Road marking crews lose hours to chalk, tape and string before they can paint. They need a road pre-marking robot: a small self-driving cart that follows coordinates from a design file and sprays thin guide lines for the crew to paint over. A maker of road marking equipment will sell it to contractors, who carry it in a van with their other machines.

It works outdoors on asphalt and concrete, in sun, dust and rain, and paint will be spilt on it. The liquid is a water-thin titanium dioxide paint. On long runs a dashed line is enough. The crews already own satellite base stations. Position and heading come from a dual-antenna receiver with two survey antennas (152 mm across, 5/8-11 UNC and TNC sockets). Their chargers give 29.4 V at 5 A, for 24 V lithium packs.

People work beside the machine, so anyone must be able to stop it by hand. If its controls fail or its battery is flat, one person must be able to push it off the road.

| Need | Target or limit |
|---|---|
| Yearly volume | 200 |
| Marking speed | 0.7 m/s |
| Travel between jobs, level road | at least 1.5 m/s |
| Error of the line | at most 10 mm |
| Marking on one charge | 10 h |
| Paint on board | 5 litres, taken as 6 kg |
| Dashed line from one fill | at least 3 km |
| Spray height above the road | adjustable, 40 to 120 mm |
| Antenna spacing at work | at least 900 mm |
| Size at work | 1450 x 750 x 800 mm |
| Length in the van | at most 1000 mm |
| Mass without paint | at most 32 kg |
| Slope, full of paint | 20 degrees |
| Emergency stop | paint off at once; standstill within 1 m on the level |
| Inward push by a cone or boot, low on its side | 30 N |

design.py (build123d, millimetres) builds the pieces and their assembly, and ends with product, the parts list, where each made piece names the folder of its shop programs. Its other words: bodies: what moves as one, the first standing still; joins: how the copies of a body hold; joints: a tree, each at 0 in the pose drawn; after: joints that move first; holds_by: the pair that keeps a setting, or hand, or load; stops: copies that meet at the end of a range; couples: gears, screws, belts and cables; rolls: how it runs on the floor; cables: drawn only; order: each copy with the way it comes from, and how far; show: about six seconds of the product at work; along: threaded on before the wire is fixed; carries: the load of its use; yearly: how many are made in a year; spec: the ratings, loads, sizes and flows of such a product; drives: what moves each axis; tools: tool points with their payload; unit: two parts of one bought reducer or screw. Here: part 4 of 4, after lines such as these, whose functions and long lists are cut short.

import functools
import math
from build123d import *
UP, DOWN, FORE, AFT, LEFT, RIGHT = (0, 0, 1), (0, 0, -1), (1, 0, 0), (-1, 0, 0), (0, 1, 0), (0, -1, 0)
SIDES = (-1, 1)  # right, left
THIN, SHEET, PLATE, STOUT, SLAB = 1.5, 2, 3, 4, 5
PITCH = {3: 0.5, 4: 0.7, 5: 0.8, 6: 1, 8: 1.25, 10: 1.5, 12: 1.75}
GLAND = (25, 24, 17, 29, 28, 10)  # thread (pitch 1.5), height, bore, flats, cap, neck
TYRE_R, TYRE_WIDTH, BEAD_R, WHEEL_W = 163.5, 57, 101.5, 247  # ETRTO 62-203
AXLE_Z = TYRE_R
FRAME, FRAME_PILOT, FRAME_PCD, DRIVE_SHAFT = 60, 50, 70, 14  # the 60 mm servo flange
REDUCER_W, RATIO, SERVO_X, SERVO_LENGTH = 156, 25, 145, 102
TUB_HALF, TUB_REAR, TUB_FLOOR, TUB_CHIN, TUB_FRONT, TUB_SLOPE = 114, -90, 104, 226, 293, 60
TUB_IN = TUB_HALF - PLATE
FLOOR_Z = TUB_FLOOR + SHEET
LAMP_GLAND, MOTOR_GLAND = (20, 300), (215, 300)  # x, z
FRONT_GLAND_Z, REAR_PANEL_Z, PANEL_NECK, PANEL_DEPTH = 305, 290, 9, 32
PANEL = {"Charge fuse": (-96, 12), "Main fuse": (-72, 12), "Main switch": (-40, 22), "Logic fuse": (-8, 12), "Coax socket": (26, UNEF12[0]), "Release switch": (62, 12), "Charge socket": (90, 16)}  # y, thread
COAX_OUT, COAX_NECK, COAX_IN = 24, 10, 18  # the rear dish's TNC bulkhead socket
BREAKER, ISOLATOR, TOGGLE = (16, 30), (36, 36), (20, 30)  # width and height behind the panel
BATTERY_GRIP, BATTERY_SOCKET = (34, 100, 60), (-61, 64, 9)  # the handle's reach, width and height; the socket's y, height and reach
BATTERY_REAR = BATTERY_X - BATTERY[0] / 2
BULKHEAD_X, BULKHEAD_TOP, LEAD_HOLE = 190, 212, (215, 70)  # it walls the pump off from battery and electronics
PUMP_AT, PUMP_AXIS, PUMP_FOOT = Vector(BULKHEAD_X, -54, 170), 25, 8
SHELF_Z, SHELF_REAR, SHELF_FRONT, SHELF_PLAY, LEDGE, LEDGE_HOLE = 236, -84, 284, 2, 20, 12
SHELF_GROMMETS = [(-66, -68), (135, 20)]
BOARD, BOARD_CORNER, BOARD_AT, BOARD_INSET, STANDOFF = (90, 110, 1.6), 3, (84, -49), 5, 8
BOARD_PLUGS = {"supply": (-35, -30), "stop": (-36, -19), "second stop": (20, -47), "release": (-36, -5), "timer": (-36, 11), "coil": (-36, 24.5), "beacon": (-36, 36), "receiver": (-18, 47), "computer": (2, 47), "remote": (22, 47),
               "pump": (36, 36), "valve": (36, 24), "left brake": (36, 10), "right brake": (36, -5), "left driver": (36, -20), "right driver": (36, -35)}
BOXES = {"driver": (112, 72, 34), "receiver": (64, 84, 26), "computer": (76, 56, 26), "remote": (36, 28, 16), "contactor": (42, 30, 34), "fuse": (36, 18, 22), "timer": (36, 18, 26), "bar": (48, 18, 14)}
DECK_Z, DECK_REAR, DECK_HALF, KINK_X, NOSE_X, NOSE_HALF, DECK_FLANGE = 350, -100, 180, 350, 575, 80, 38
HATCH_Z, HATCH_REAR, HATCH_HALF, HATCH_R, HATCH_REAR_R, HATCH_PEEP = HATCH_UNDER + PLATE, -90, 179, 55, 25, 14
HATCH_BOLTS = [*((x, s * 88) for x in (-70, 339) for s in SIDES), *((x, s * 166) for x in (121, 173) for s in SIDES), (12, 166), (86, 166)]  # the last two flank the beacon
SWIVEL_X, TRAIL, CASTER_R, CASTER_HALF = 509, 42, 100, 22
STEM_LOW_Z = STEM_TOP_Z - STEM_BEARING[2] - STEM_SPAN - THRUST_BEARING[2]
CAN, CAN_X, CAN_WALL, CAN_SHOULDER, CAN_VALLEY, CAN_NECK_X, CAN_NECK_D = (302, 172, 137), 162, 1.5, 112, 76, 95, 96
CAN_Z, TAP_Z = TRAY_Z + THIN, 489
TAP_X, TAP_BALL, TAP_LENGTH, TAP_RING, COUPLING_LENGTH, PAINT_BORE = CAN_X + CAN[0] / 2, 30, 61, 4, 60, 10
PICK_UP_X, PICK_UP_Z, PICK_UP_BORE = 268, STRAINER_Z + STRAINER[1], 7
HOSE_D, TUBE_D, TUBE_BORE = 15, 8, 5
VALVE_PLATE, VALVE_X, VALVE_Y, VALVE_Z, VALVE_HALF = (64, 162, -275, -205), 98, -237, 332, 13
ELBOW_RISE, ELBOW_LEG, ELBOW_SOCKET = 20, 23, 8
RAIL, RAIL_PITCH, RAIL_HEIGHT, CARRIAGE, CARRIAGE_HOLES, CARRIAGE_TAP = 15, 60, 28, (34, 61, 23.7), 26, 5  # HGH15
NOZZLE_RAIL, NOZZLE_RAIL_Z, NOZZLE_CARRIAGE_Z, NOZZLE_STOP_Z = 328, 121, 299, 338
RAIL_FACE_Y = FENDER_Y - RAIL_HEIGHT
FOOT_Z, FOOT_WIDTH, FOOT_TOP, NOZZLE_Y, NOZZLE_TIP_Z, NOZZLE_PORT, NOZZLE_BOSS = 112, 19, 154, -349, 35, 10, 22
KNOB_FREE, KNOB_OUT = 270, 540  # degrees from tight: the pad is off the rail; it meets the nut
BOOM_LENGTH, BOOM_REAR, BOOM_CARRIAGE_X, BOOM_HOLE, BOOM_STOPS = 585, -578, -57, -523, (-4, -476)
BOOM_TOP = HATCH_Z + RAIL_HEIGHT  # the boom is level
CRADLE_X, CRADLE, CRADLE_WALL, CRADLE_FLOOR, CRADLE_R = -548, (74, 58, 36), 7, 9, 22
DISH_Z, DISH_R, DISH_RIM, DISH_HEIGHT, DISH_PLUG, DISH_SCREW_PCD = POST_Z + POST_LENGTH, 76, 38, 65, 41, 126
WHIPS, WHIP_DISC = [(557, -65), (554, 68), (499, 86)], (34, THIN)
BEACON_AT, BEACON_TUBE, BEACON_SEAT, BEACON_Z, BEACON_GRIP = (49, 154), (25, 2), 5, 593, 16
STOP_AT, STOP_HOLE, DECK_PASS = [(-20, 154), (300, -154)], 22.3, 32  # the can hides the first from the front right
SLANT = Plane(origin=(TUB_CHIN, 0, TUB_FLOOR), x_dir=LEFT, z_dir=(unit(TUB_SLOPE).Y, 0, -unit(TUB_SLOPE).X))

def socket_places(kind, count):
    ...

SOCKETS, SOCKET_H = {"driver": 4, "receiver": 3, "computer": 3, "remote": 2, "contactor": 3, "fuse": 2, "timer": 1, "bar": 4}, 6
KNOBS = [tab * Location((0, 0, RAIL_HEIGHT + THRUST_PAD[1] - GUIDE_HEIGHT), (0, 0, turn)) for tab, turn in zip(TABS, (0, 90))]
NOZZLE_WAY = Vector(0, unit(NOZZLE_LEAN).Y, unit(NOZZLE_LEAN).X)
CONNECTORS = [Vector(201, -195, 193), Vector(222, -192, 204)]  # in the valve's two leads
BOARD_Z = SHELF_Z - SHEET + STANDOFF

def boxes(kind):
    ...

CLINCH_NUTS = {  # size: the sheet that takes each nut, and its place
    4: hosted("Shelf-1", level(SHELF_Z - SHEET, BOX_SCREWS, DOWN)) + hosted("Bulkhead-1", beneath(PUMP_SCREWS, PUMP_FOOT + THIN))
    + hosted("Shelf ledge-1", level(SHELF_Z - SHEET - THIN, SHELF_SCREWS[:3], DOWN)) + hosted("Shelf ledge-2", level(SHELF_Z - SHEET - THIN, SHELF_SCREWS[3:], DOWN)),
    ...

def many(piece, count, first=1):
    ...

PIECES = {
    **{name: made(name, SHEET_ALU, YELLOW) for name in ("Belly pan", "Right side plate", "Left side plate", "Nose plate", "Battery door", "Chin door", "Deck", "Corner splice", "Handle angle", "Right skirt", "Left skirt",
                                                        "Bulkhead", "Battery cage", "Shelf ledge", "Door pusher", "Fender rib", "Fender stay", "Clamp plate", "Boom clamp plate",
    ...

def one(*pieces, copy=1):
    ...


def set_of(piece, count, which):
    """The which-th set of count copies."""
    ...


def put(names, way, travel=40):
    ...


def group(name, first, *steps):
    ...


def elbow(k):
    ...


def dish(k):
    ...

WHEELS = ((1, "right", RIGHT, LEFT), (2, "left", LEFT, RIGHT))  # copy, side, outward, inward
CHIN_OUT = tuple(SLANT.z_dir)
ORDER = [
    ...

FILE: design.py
    put("@fender", UP, 340), put(many("Hatch washer", 2, len(HATCH_BOLTS) + 1), UP), put(many("Hatch bolt", 2, len(HATCH_BOLTS) + 1), UP),
    put("Rib washer-1", RIGHT, 15), put("Rib screw-1", RIGHT, 25), put(many("Lead connector", 2), RIGHT, 10),
    {"put": ["Pressure tube-1"], "in_place": "threaded"}, {"put": ["Chin door-1"], "path": [list(SLANT.z_dir * 4), list(SLANT.y_dir * 45), list(SLANT.z_dir * 30)]}, put(set_of("Door screw", 4, 2), CHIN_OUT, 15),
    group("pick-up", "Pick-up tube-1", put("Strainer-1", DOWN, 15)),
    group("can", one("Can", "Can grip"), put("Tap flange-1", FORE), put("Tap gasket-1", FORE), put(one("Tap body", "Tap lever"), FORE), {"put": ["@pick-up"], "path": [[-14, 0, 0], [0, 0, 160]]},
          put(one("Can cap", "Vent plug"), UP)),
    put("@can", UP, 60), put(one("Coupling body", "Coupling sleeve"), FORE, 25),
    put(dish(1), UP), put(dish(2), UP), put(many("Whip disc", 3), UP, 10), put(one("Mobile whip", "Wifi whip"), FORE), put("Remote whip-1", LEFT),
    put("Battery-1", AFT, 290), group("door", "Battery door-1", put("Door pusher-1", FORE), put(one("Door pad", "Door gasket"), FORE, 120)), put("@door", AFT, 130), put(set_of("Door screw", 4, 1), AFT, 15)]


RED_LEAD, BLACK_LEAD = "red rubber", "black rubber"


def cable(d, *points, finish=BLACK_LEAD, bodies=()):
    """A point is (x, y, z), or with the cable's direction there (x, y, z, dx, dy, dz); bodies names the body of the first points."""
    p = [Vector(*tuple(v)[:3]) for v in points]
    legs = [(b - a).normalized() for a, b in zip(p, p[1:])]
    ways = [Vector(*tuple(v)[3:]) if len(tuple(v)) > 3 else before + after for v, before, after in zip(points, legs[:1] + legs, legs + legs[-1:])]
    return {"d": d, "finish": finish, "through": [[(*bodies, *["frame"] * len(p))[k], list(v), list(way.normalized())] for k, (v, way) in enumerate(zip(p, ways))]}


def socket(kind, k, copy=0, across=0):
    x, y, _ = boxes(kind)[copy].position
    return Vector(x + socket_places(kind, SOCKETS[kind])[k][0], y + across, SHELF_Z + BOXES[kind][2] + SOCKET_H)


def plug(name, across=0):
    return Vector(BOARD_AT[0] + BOARD_PLUGS[name][0], BOARD_AT[1] + BOARD_PLUGS[name][1] + across, BOARD_Z + BOARD[2])

def rising(start, z):
    return [start, Vector(start.X, start.Y, z)]


def jumper(d, a, b, z, finish=BLACK_LEAD):
    """A lead that arches from one socket to another, z high."""
    return cable(d, (*a, *UP), ((a.X + b.X) / 2, (a.Y + b.Y) / 2, z, b.X - a.X, b.Y - a.Y, 0), (*b, *DOWN), finish=finish)


def through_side(gland, side, dx, dz):
    """Out through a gland in a side plate."""
    return [(gland[0] + dx, side * w, gland[1] + dz, 0, side, 0) for w in (TUB_IN - 6, TUB_HALF + GLAND[1])]


def through_front(dy, dz):
    return [(x, dy, FRONT_GLAND_Z + dz, *AFT) for x in (TUB_FRONT + GLAND[1], TUB_FRONT - 10)]


def motor_cables(copy, s, side):
    w = REDUCER_W + FRAME / 2
    return [
        cable(6, (*socket("driver", 2, copy), *UP), *through_side(MOTOR_GLAND, s, 4, 0), (218, s * 163, 272), (207, s * 164, 218), (176, s * 186, 203), (156, s * 196, 184), (170, s * (w + 9), AXLE_Z), (SERVO_X + 46, s * (w + 9), AXLE_Z)),
        cable(4.5, (*socket("driver", 1, copy), *UP), *through_side(MOTOR_GLAND, s, -4, 3), (207, s * 158, 276), (195, s * 160, 220), (163, s * 182, 206), (150, s * 191, 180), (160, s * 194, 145), (196, s * 199, 138),
              (224, s * 208, 150), (SERVO_X + SERVO_LENGTH - 11, s * (w + 7), AXLE_Z, 1, -2 * s, 1)),
        cable(2.6, *rising(plug(f"{side} brake"), 275), (170, s * 42, 296), (210, s * 66, 288), *through_side(MOTOR_GLAND, s, -3, -4), (213, s * 152, 276), (218, s * 160, 212), (214, s * 184, 197), (224, s * 202, 198), (220, s * 205, 185),
              (208, s * (w + 4), AXLE_Z + 13, 0, -s, -2), finish=RED_LEAD),
        jumper(4.5, socket("contactor", 1, across=2.5 * s + 2), socket("driver", 0, copy, -3), 314, RED_LEAD),
        jumper(4.5, socket("bar", 3 - copy), socket("driver", 0, copy, 3), 306),
        jumper(3, plug(f"{side} driver"), socket("driver", 3, copy), 318)]


def on_top(name, depth, across=0):
    """A terminal on top of a unit of the rear panel."""
    return Vector(TUB_REAR + SHEET + depth, PANEL[name][0] + across, REAR_PANEL_Z + (ISOLATOR if name == "Main switch" else BREAKER)[1] / 2)


def behind(name, across=0, up=0, depth=SHEET + PANEL_DEPTH):
    return Vector(TUB_REAR + depth, PANEL[name][0] + across, REAR_PANEL_Z + up)


def from_battery(across):
    """From the battery's socket, with slack to unplug it at the door, up through the shelf."""
    (y, z, reach), (hole_x, hole_y) = BATTERY_SOCKET, SHELF_GROMMETS[0]
    return [(BATTERY_REAR - reach, y + across, FLOOR_Z + z, *AFT), (-40, hole_y + across, 172), *((hole_x, hole_y + across, height, *UP) for height in (SHELF_Z - 20, SHELF_Z + 2))]


def valve_lead(k, *way):
    return cable(2, (143, VALVE_Y + 7 - 4 * k, VALVE_Z - 14, *DOWN), *way[:-3], *((*(CONNECTORS[k] + (s * 13, 0, 0)), *FORE) for s in SIDES), *way[-3:],
                 *[(*p[:3], *LEFT) for p in through_side(MOTOR_GLAND, -1, 1 + 2.2 * k, 6 - k)[::-1]], (165, -70 + 3 * k, 324), *rising(plug("valve", 2.2 * k - 1), 285)[::-1])


BOOT_Z, VALVE_OUT, NOZZLE_IN = DISH_Z - 20, (VALVE_X + 10, VALVE_Y - VALVE_HALF - ELBOW_RISE), Vector(NOZZLE_BOSS + ELBOW_RISE, NOZZLE_Y, FOOT_Z - NOZZLE_PORT)

# Rails:  battery, 21 to 29.4 V, 20 Ah, 80 A peak -> 60 A main fuse -> 100 A main switch, in 6 mm2 -> 80 A contactor -> both servo drivers (11 A rated, 31 A peak each), in 4 mm2
#         black cores return through the 80 A minus bar; all loads together take 25 A rated and 65 A peak
#         charging, 29.4 V 5 A: charge socket -> 7 A charge fuse -> main fuse -> battery, and back through the minus bar
#         main switch -> 5 A logic fuse -> controller board, where three self-resetting fuses part the branches:
#           1.1 A: beacon 0.13 A and the 5 V converter (satellite receiver, navigation computer, remote receiver; 3.3 V for microcontroller and CAN)
#           2.6 A: release switch -> both stop buttons in series -> valve 0.2 A, the drivers' quick-stop inputs and, behind 1.1 A of its own, the pump 0.5 A; stop timer -> contactor coil 0.08 A, two brakes 0.3 A each
#         the board charges the drivers through 22 ohm before it closes the contactor, and finds a welded contact by the same wire; if a driver is shorted, the 0.315 A time-lag precharge fuse saves the resistor
# Economiser: brakes and pump start on 24 V; after half a second the board pulses them down, and holds the brakes open at 12 V and runs the pump at 15 V.
# Either stop button: pump and valve drop at once; the drivers brake into the battery at 2.5 m/s2; a second later the stop timer drops contactor and brakes, whatever the software does.
# Release switch: it opens the stop loop and feeds the brakes directly, so that the robot can be pushed; marking ends with a tenth of the charge left for this.
# Each servo: power cable and encoder cable from its driver, red brake lead from the board. Drivers: CAN and quick-stop from the board. Each job has its own kind of plug on the board.
# Dishes: coaxial cables to the satellite receiver, the rear one by way of the coax socket. Whips: coaxial cables to the computer (4G, Wi-Fi) and the remote receiver.
# The leads from the board have two cores or more in one sheath; those to pump, beacon and stop buttons have a plug in their loop, so that pump and hatch come off
CABLES = [
    cable(5.5, *from_battery(-3.5), (*on_top("Main fuse", 22) - (0, 0, BREAKER[1]), *UP), finish=RED_LEAD),
    cable(5.5, *from_battery(3.5), (-52, -50, 264), (-36, -31, 276), (*socket("bar", 0), *DOWN)),
    jumper(5.5, on_top("Main fuse", 7), on_top("Main switch", 26), 325, RED_LEAD),
    cable(5.5, (*behind("Main switch", -10, 10), *FORE), (-34, -53, 300), (*socket("contactor", 0), *DOWN), finish=RED_LEAD),
    jumper(4, on_top("Main fuse", 25), on_top("Charge fuse", 7), 320, RED_LEAD),
    jumper(4, on_top("Main switch", 7, 6), on_top("Logic fuse", 25), 322, RED_LEAD),
    cable(2.5, (*behind("Charge socket", 2, depth=20), *FORE), (-44, 80, 308), (-36, 0, 318), (-38, -80, 312), (*behind("Charge fuse", up=8), *AFT), finish=RED_LEAD),
    cable(2.5, (*behind("Charge socket", -2, depth=20), *FORE), (-38, 70, 292), (-14, 4, 286), (*socket("bar", 1, across=4), *DOWN)),
    cable(2.5, (*behind("Logic fuse", up=6), *FORE), (-20, -22, 304), (6, -66, 304), (36, -80, 284), (*plug("supply", -2), *DOWN), finish=RED_LEAD),
    jumper(2.5, socket("bar", 1, across=-4), plug("supply", 2), 284),
    cable(3.5, (*behind("Release switch", up=8), *FORE), (-10, 44, 304), (36, -36, 300), (*plug("release"), *DOWN)),
    jumper(4, socket("contactor", 1, across=-6), socket("fuse", 0), 296, RED_LEAD),
    jumper(2.5, socket("fuse", 1), plug("coil", -2.5), 306, RED_LEAD),
    jumper(3, socket("contactor", 2), plug("coil", 1), 296),
    jumper(3.5, socket("timer", 0), plug("timer"), 288),
    jumper(4, socket("receiver", 2), plug("receiver"), 292),
    jumper(4, socket("computer", 0), plug("computer"), 296),
    jumper(3, socket("remote", 0), plug("remote"), 295),
    *motor_cables(0, -1, "right"), *motor_cables(1, 1, "left"),
    cable(3.5, *rising(plug("pump"), 250), (127, 3, 270), *rising(Vector(*SHELF_GROMMETS[1], SHELF_Z - 3), 250)[::-1], (150, 30, 220), (200, 60, 227), (*LEAD_HOLE, BULKHEAD_TOP, *DOWN), (*LEAD_HOLE, 190, *DOWN),
          (*PUMP_AT + (PUMP_AXIS, 104, 0), *RIGHT)),
    valve_lead(0, (146, -210, 292), (142, -187, 262), (154, -190, 222), (170, -199, 201), (230, -187, 198), (236, -164, 214), (228, -156, 300)),
    valve_lead(1, (149, -208, 286), (160, -187, 232), (184, -194, 210), (246, -182, 206), (244, -162, 216), (233, -152, 300)),
    cable(3.5, *rising(plug("beacon"), 280), (40, 24, 300), *through_side(LAMP_GLAND, 1, 4, 0), (29, 156, 282), (50, 162, 246), (82, 158, 258), (68, 154, 296), (*BEACON_AT, 330, *UP), (*BEACON_AT, 380), (*BEACON_AT, BEACON_Z + 28)),
    cable(4, *rising(plug("stop"), 300), (42, -44, 324), (28, -6, 322), (14, 50, 320), *through_side(LAMP_GLAND, 1, -4, -1), (12, 156, 280), (-6, 162, 246), (-38, 158, 252), (-30, 154, 286), (*STOP_AT[0], HATCH_Z - 38, *UP)),
    cable(3.5, *rising(plug("second stop"), 268), (150, -92, 283), (190, -84, 281), (218, -88, 283), *through_side(MOTOR_GLAND, -1, 1, -6), (240, -150, 276), (274, -156, 250), (308, -158, 250), (312, -154, 284),
          (*STOP_AT[1], HATCH_Z - 38, *UP)),
    cable(3.4, *rising(Vector(SWIVEL_X + DISH_PLUG, 0, BOOT_Z), 436), (566, 4, 405), (592, 6, 365), (596, 0, 325), (574, -14, 299), (535, -38, 300), (470, -36, 305), (380, -10, 306), *through_front(-3, 3),
          (150, 20, 318), (20, 40, 310), *rising(socket("receiver", 1), 288)[::-1]),
    # the loop before the socket gives the boom its whole stroke, and drips clear
    cable(3.4, (CRADLE_X + DISH_PLUG, 0, BOOT_Z, 1, 0, -2), (-446, 15, 407), (-290, 12, 342), (-195, 10, 310), (-164, -6, 262), (-150, 10, 222), (-148, 34, 246), (-138, 30, 282),
          (*behind("Coax socket", depth=-COAX_OUT), *FORE), bodies=["boom"] * 2),
    cable(3.4, (*behind("Coax socket", depth=COAX_IN), *FORE), (-50, 32, 294), *rising(socket("receiver", 0), 282)[::-1]),
    cable(2.8, (WHIPS[0][0] + 16, WHIPS[0][1], DECK_Z + 4), (585, -62, 354), (603, -44, 340), (596, -38, 312), (578, -52, 284), (562, -52, 282), (540, -48, 296), (470, -42, 300), (380, -14, 300), *through_front(-3, -3),
          (220, 18, 324), (170, 50, 318), *rising(socket("computer", 2), 292)[::-1]),
    cable(2.8, (WHIPS[1][0] + 16, WHIPS[1][1], DECK_Z + 4), (580, 66, 354), (604, 40, 346), (605, 10, 318), (580, 12, 302), (540, 38, 302), (470, 36, 305), (380, 10, 306), *through_front(3, 3),
          (160, 62, 326), *rising(socket("computer", 1), 298)[::-1]),
    cable(2.8, (WHIPS[2][0] + 16, WHIPS[2][1], DECK_Z + 4), (522, 84, 356), (532, 56, 362), (566, 38, 358), (592, 28, 342), (590, 20, 306), (540, 44, 296), (470, 42, 300), (380, 14, 300), *through_front(3, -3),
          (242, 0, 294), *rising(socket("remote", 1), 272)[::-1]),
    cable(TUBE_D, *((*NOZZLE_IN + NOZZLE_WAY * reach, *NOZZLE_WAY) for reach in (ELBOW_SOCKET, ELBOW_LEG)), (80, -322, 196), (118, -298, 264),
          *((*VALVE_OUT, VALVE_Z - reach, *UP) for reach in (ELBOW_LEG, ELBOW_SOCKET)),
          finish="#c8a878 plastic", bodies=["nozzle slide"] * 2)]

NOZZLE_TRAVEL = [NOZZLE_CARRIAGE_Z + CARRIAGE[1] / 2 + 3.5 - NOZZLE_STOP_Z, NOZZLE_CARRIAGE_Z - CARRIAGE[1] / 2 - FOOT_TOP]
BOOM_TRAVEL = [BOOM_CARRIAGE_X + way * (CARRIAGE[1] / 2 + 3.5) - x for way, x in zip((1, -1), BOOM_STOPS)]

product = {
    "name": "Road pre-marking robot",
    "yearly": 200,
    "pieces": PIECES,
    "bodies": {
        "frame": ["Belly pan-1"],
        **{f"{side} wheel": [*one("Reducer output", "Key", "Hub", "Hub washer", "Hub screw", "Drive rim", "Drive tyre", copy=k), *set_of("Wheel washer", 4, k), *set_of("Wheel screw", 4, k)] for k, side, _, _ in WHEELS},
        **{f"{side} rotor": [*one("Servo rotor", "Reducer input", "Input set screw", copy=k), f"Key-{k + 2}"] for k, side, _, _ in WHEELS},
        "fork": [*one("Caster fork", "Caster stem", "Stem nut", "Stem spacer", "Stem inner ring", "Thrust inner ring", "Caster axle", "Wheel spacer"), "Lock nut M8-3", *many("Caster inner ring", 2)],
        "caster wheel": [*one("Caster rim", "Caster tyre"), *many("Caster outer ring", 2)],
        "nozzle slide": [*one("Nozzle rail", "Stop screw", "Rail tab", "Nozzle bracket", "Nozzle holder", "Nozzle nut", "Nozzle"), *many("Tab screw", 2), *many("Bracket screw", 2), *elbow(4)],
        "boom": [*one("Boom rail", "Cradle", "Cradle lid"), *one("Antenna post", "Post screw", copy=2), *many("Stop screw", 2, 2), *many("Cradle screw", 2), *many("Lid screw", 4), *dish(2)],
        "nozzle knob": one("Knob", "Thrust pad"), "boom knob": one("Knob", "Thrust pad", copy=2), "tap lever": ["Tap lever-1"]},
    # threads in metal that have no lock nut take medium threadlocker, and pipe threads take sealing tape
    "joins": [
        # TIG stitch welds in jigs; before they are coated, the seams of tub and bulkhead are sealed and the hatch is straightened to 0.5
        ["Right side plate-1", "Belly pan-1", "weld"], ["Left side plate-1", "Belly pan-1", "weld"], ["Nose plate-1", "Right side plate-1", "weld"], ["Nose plate-1", "Left side plate-1", "weld"],
        *([name, "Deck-1", "weld"] for name in ("Handle angle-1", *many("Corner splice", 2))),
        *(["Bulkhead-1", name, "weld"] for name in one("Belly pan", "Right side plate", "Left side plate")), ["Battery cage-1", "Belly pan-1", "weld"], ["Door pusher-1", "Battery door-1", "weld"],
        *([f"Shelf ledge-{k}", f"{side.title()} side plate-1", "weld"] for k, side, _, _ in WHEELS), ["Fender stay-1", "Right side plate-1", "weld"], ["Fender rib-1", "Fender-1", "weld"],
        ["Clamp plate-1", "Nozzle guide-1", "weld"], ["Boom clamp plate-1", "Boom guide-1", "weld"], ["Riser-1", "Hatch-1", "weld"], ["Boom girder-1", "Hatch-1", "weld"], ["Tray-1", "Riser-1", "weld"],
        *([name, "Deck-1", "stake"] for name in many("Rivet nut", len(HATCH_BOLTS))),
        *([f"Clinch nut M{size}-{k}", host, "press"] for size, nuts in CLINCH_NUTS.items() for k, (host, _) in enumerate(nuts, 1)),
        *([name, "Shelf-1", "press"] for name in many("Standoff", 4)),
        *([f"Reducer plug-{k}", f"Reducer housing-{(k + 1) // 2}", "press"] for k in range(1, 5)),
        *([f"Thrust pad-{k}", f"Knob-{k}", "press"] for k in (1, 2)),
        *([name, "Caster housing-1", "press"] for name in one("Stem outer ring", "Thrust outer ring")), *([name, "Caster rim-1", "press"] for name in many("Caster outer ring", 2)),
        ["Door pad-1", "Door pusher-1", "glue"], ["Door gasket-1", "Battery door-1", "glue"], *([name, "Deck-1", "glue"] for name in ("Hatch seal-1", *many("Whip disc", 3))), *([name, "Tray-1", "glue"] for name in many("Can buffer", 2)),
        *([whip, disc, "magnet"] for whip, disc in zip(one("Mobile whip", "Wifi whip", "Remote whip"), many("Whip disc", 3))),
        ["Can-1", "Tray-1", "rests"], ["Pick-up tube-1", "Tap body-1", "press"], ["Coupling body-1", "Tap body-1", "snap"], ["Feed hose-1", "Coupling body-1", "clamp"],
        ["Strainer-1", "Pick-up tube-1", "press"], ["Feed hose-1", "Pump-1", "press"], ["Hose clip-1", "Feed hose-1", "clamp"],
        ["Beacon lens-1", "Beacon base-1", "press"],
        *([f"Elbow {part}-{k}", f"Elbow body-{k}", "press"] for k in range(1, 5) for part in ("stud", "collet")),
        ["Pressure tube-1", "Elbow body-1", "press"], ["Pressure tube-1", "Elbow body-2", "press"]],  # the collets' teeth hold the tube and O-rings seal it
    "joints": [
        *({"name": f"{side} wheel", "type": "hinge", "on": "frame", "moves": f"{side} wheel", "at": [0, out[1] * WHEEL_W, AXLE_Z], "axis": LEFT} for _, side, out, _ in WHEELS),
        *({"name": f"{side} rotor", "type": "hinge", "on": "frame", "moves": f"{side} rotor", "at": [SERVO_X, out[1] * REDUCER_W, AXLE_Z], "axis": FORE} for _, side, out, _ in WHEELS),
        {"name": "swivel", "type": "hinge", "on": "frame", "moves": "fork", "at": [SWIVEL_X, 0, STEM_LOW_Z], "axis": UP},
        {"name": "caster wheel", "type": "hinge", "on": "fork", "moves": "caster wheel", "at": [SWIVEL_X + TRAIL, 0, CASTER_R], "axis": LEFT},
        {"name": "nozzle clamp", "type": "screw", "on": "frame", "moves": "nozzle knob", "at": list(KNOBS[0].position), "axis": RIGHT, "pitch": PITCH[6], "range": [0, KNOB_OUT]},
        {"name": "boom clamp", "type": "screw", "on": "frame", "moves": "boom knob", "at": list(KNOBS[1].position), "axis": UP, "pitch": PITCH[6], "range": [0, KNOB_OUT]},
        {"name": "nozzle height", "type": "slide", "on": "frame", "moves": "nozzle slide", "at": [0, RAIL_FACE_Y, NOZZLE_CARRIAGE_Z], "axis": UP, "range": NOZZLE_TRAVEL,
         "after": {"nozzle clamp": KNOB_FREE}, "holds_by": ["Thrust pad-1", "Nozzle rail-1"]},
        {"name": "boom", "type": "slide", "on": "frame", "moves": "boom", "at": [BOOM_CARRIAGE_X, 0, BOOM_TOP], "axis": FORE, "range": BOOM_TRAVEL,
         "after": {"boom clamp": KNOB_FREE}, "holds_by": ["Thrust pad-2", "Boom rail-1"]},
        {"name": "tap", "type": "hinge", "on": "frame", "moves": "tap lever", "at": [TAP_X + TAP_BALL, 0, TAP_Z], "axis": UP, "range": [0, 90], "holds_by": ["Tap body-1", "Tap lever-1"]}],
    "stops": [{"joint": "nozzle height", "at": NOZZLE_TRAVEL[0], "between": ["Stop screw-1", "Carriage-1"]}, {"joint": "nozzle height", "at": NOZZLE_TRAVEL[1], "between": ["Nozzle bracket-1", "Carriage-1"]},
              {"joint": "boom", "at": BOOM_TRAVEL[0], "between": ["Stop screw-2", "Carriage-2"]}, {"joint": "boom", "at": BOOM_TRAVEL[1], "between": ["Stop screw-3", "Carriage-2"]},
              *({"joint": f"{slide} clamp", "at": angle, "between": [f"Thrust pad-{k}", other]} for k, slide in ((1, "nozzle"), (2, "boom"))
                for angle, other in ((0, f"{slide.title()} rail-1"), (KNOB_OUT, f"Clinch nut M6-{len(CLINCH_NUTS[6]) - 2 + k}"))),
              *({"joint": "tap", "at": angle, "between": ["Tap lever-1", "Tap body-1"]} for angle in (0, 90))],
    "couples": [{"follows": f"{side} rotor", "drive": f"{side} wheel", "ratio": -out[1] * RATIO, "between": one("Reducer input", "Reducer output", copy=k), "unit": True} for k, side, out, _ in WHEELS],
    # 0.64 N m x 25 x 0.9; the reducer limits the peak; 3000 rpm / 25 gives 2 m/s
    # full, the caster lifts at 4 m/s2: the drivers' ramps are 2.5 m/s2, less uphill, and boom first it runs at 0.7 m/s at most, from which even locked wheels don't put the shield on the road
    "drives": [{"joint": f"{side} wheel", "by": one("Servo case", "Servo rotor", copy=k), "rated": 14, "peak": 40, "speed": 3000 * 6 / RATIO, "brake": True} for k, side, _, _ in WHEELS],
    "rolls": {"along": FORE, "wheels": [["right wheel", "Drive tyre-1"], ["left wheel", "Drive tyre-2"], ["caster wheel", "Caster tyre-1"]]},
    "tools": [{"on": "Tray-1", "at": [CAN_X, 0, TAP_Z], "payload_kg": 6}, {"on": "Nozzle-1", "at": [0, NOZZLE_Y, NOZZLE_TIP_Z], "payload_kg": 0}],
    "carries": [{"on": ["Tray-1"], "newtons": 65}],
    "cables": CABLES,
    "order": ORDER,
    "show": [{"move": {"nozzle clamp": KNOB_FREE, "boom clamp": KNOB_FREE}, "seconds": 0.6}, {"move": {"nozzle height": 70, "boom": 220}, "seconds": 0.8}, {"move": {"nozzle height": 0, "boom": 0}, "seconds": 0.8},
             {"move": {"nozzle clamp": 0, "boom clamp": 0, "tap": 90}, "seconds": 0.5}, {"light": True, "seconds": 0.2}, {"move": {"roll": -700}, "seconds": 1, "steady": True},
             {"move": {"swivel": 180}, "seconds": 0.6}, {"move": {"roll": 700}, "seconds": 2, "steady": True}],
    "spec": {"grams": 25000,
             "volts": 24, "run_hours": 10,
             "flows": [{"of": "water", "bar": 0.05, "in": [PICK_UP_X, 0, PICK_UP_Z + 4], "out": [*VALVE_OUT, VALVE_Z - ELBOW_SOCKET], "open": {"tap": 90}, "shut": {"tap": 0}, "bore": 2.5}]},
}
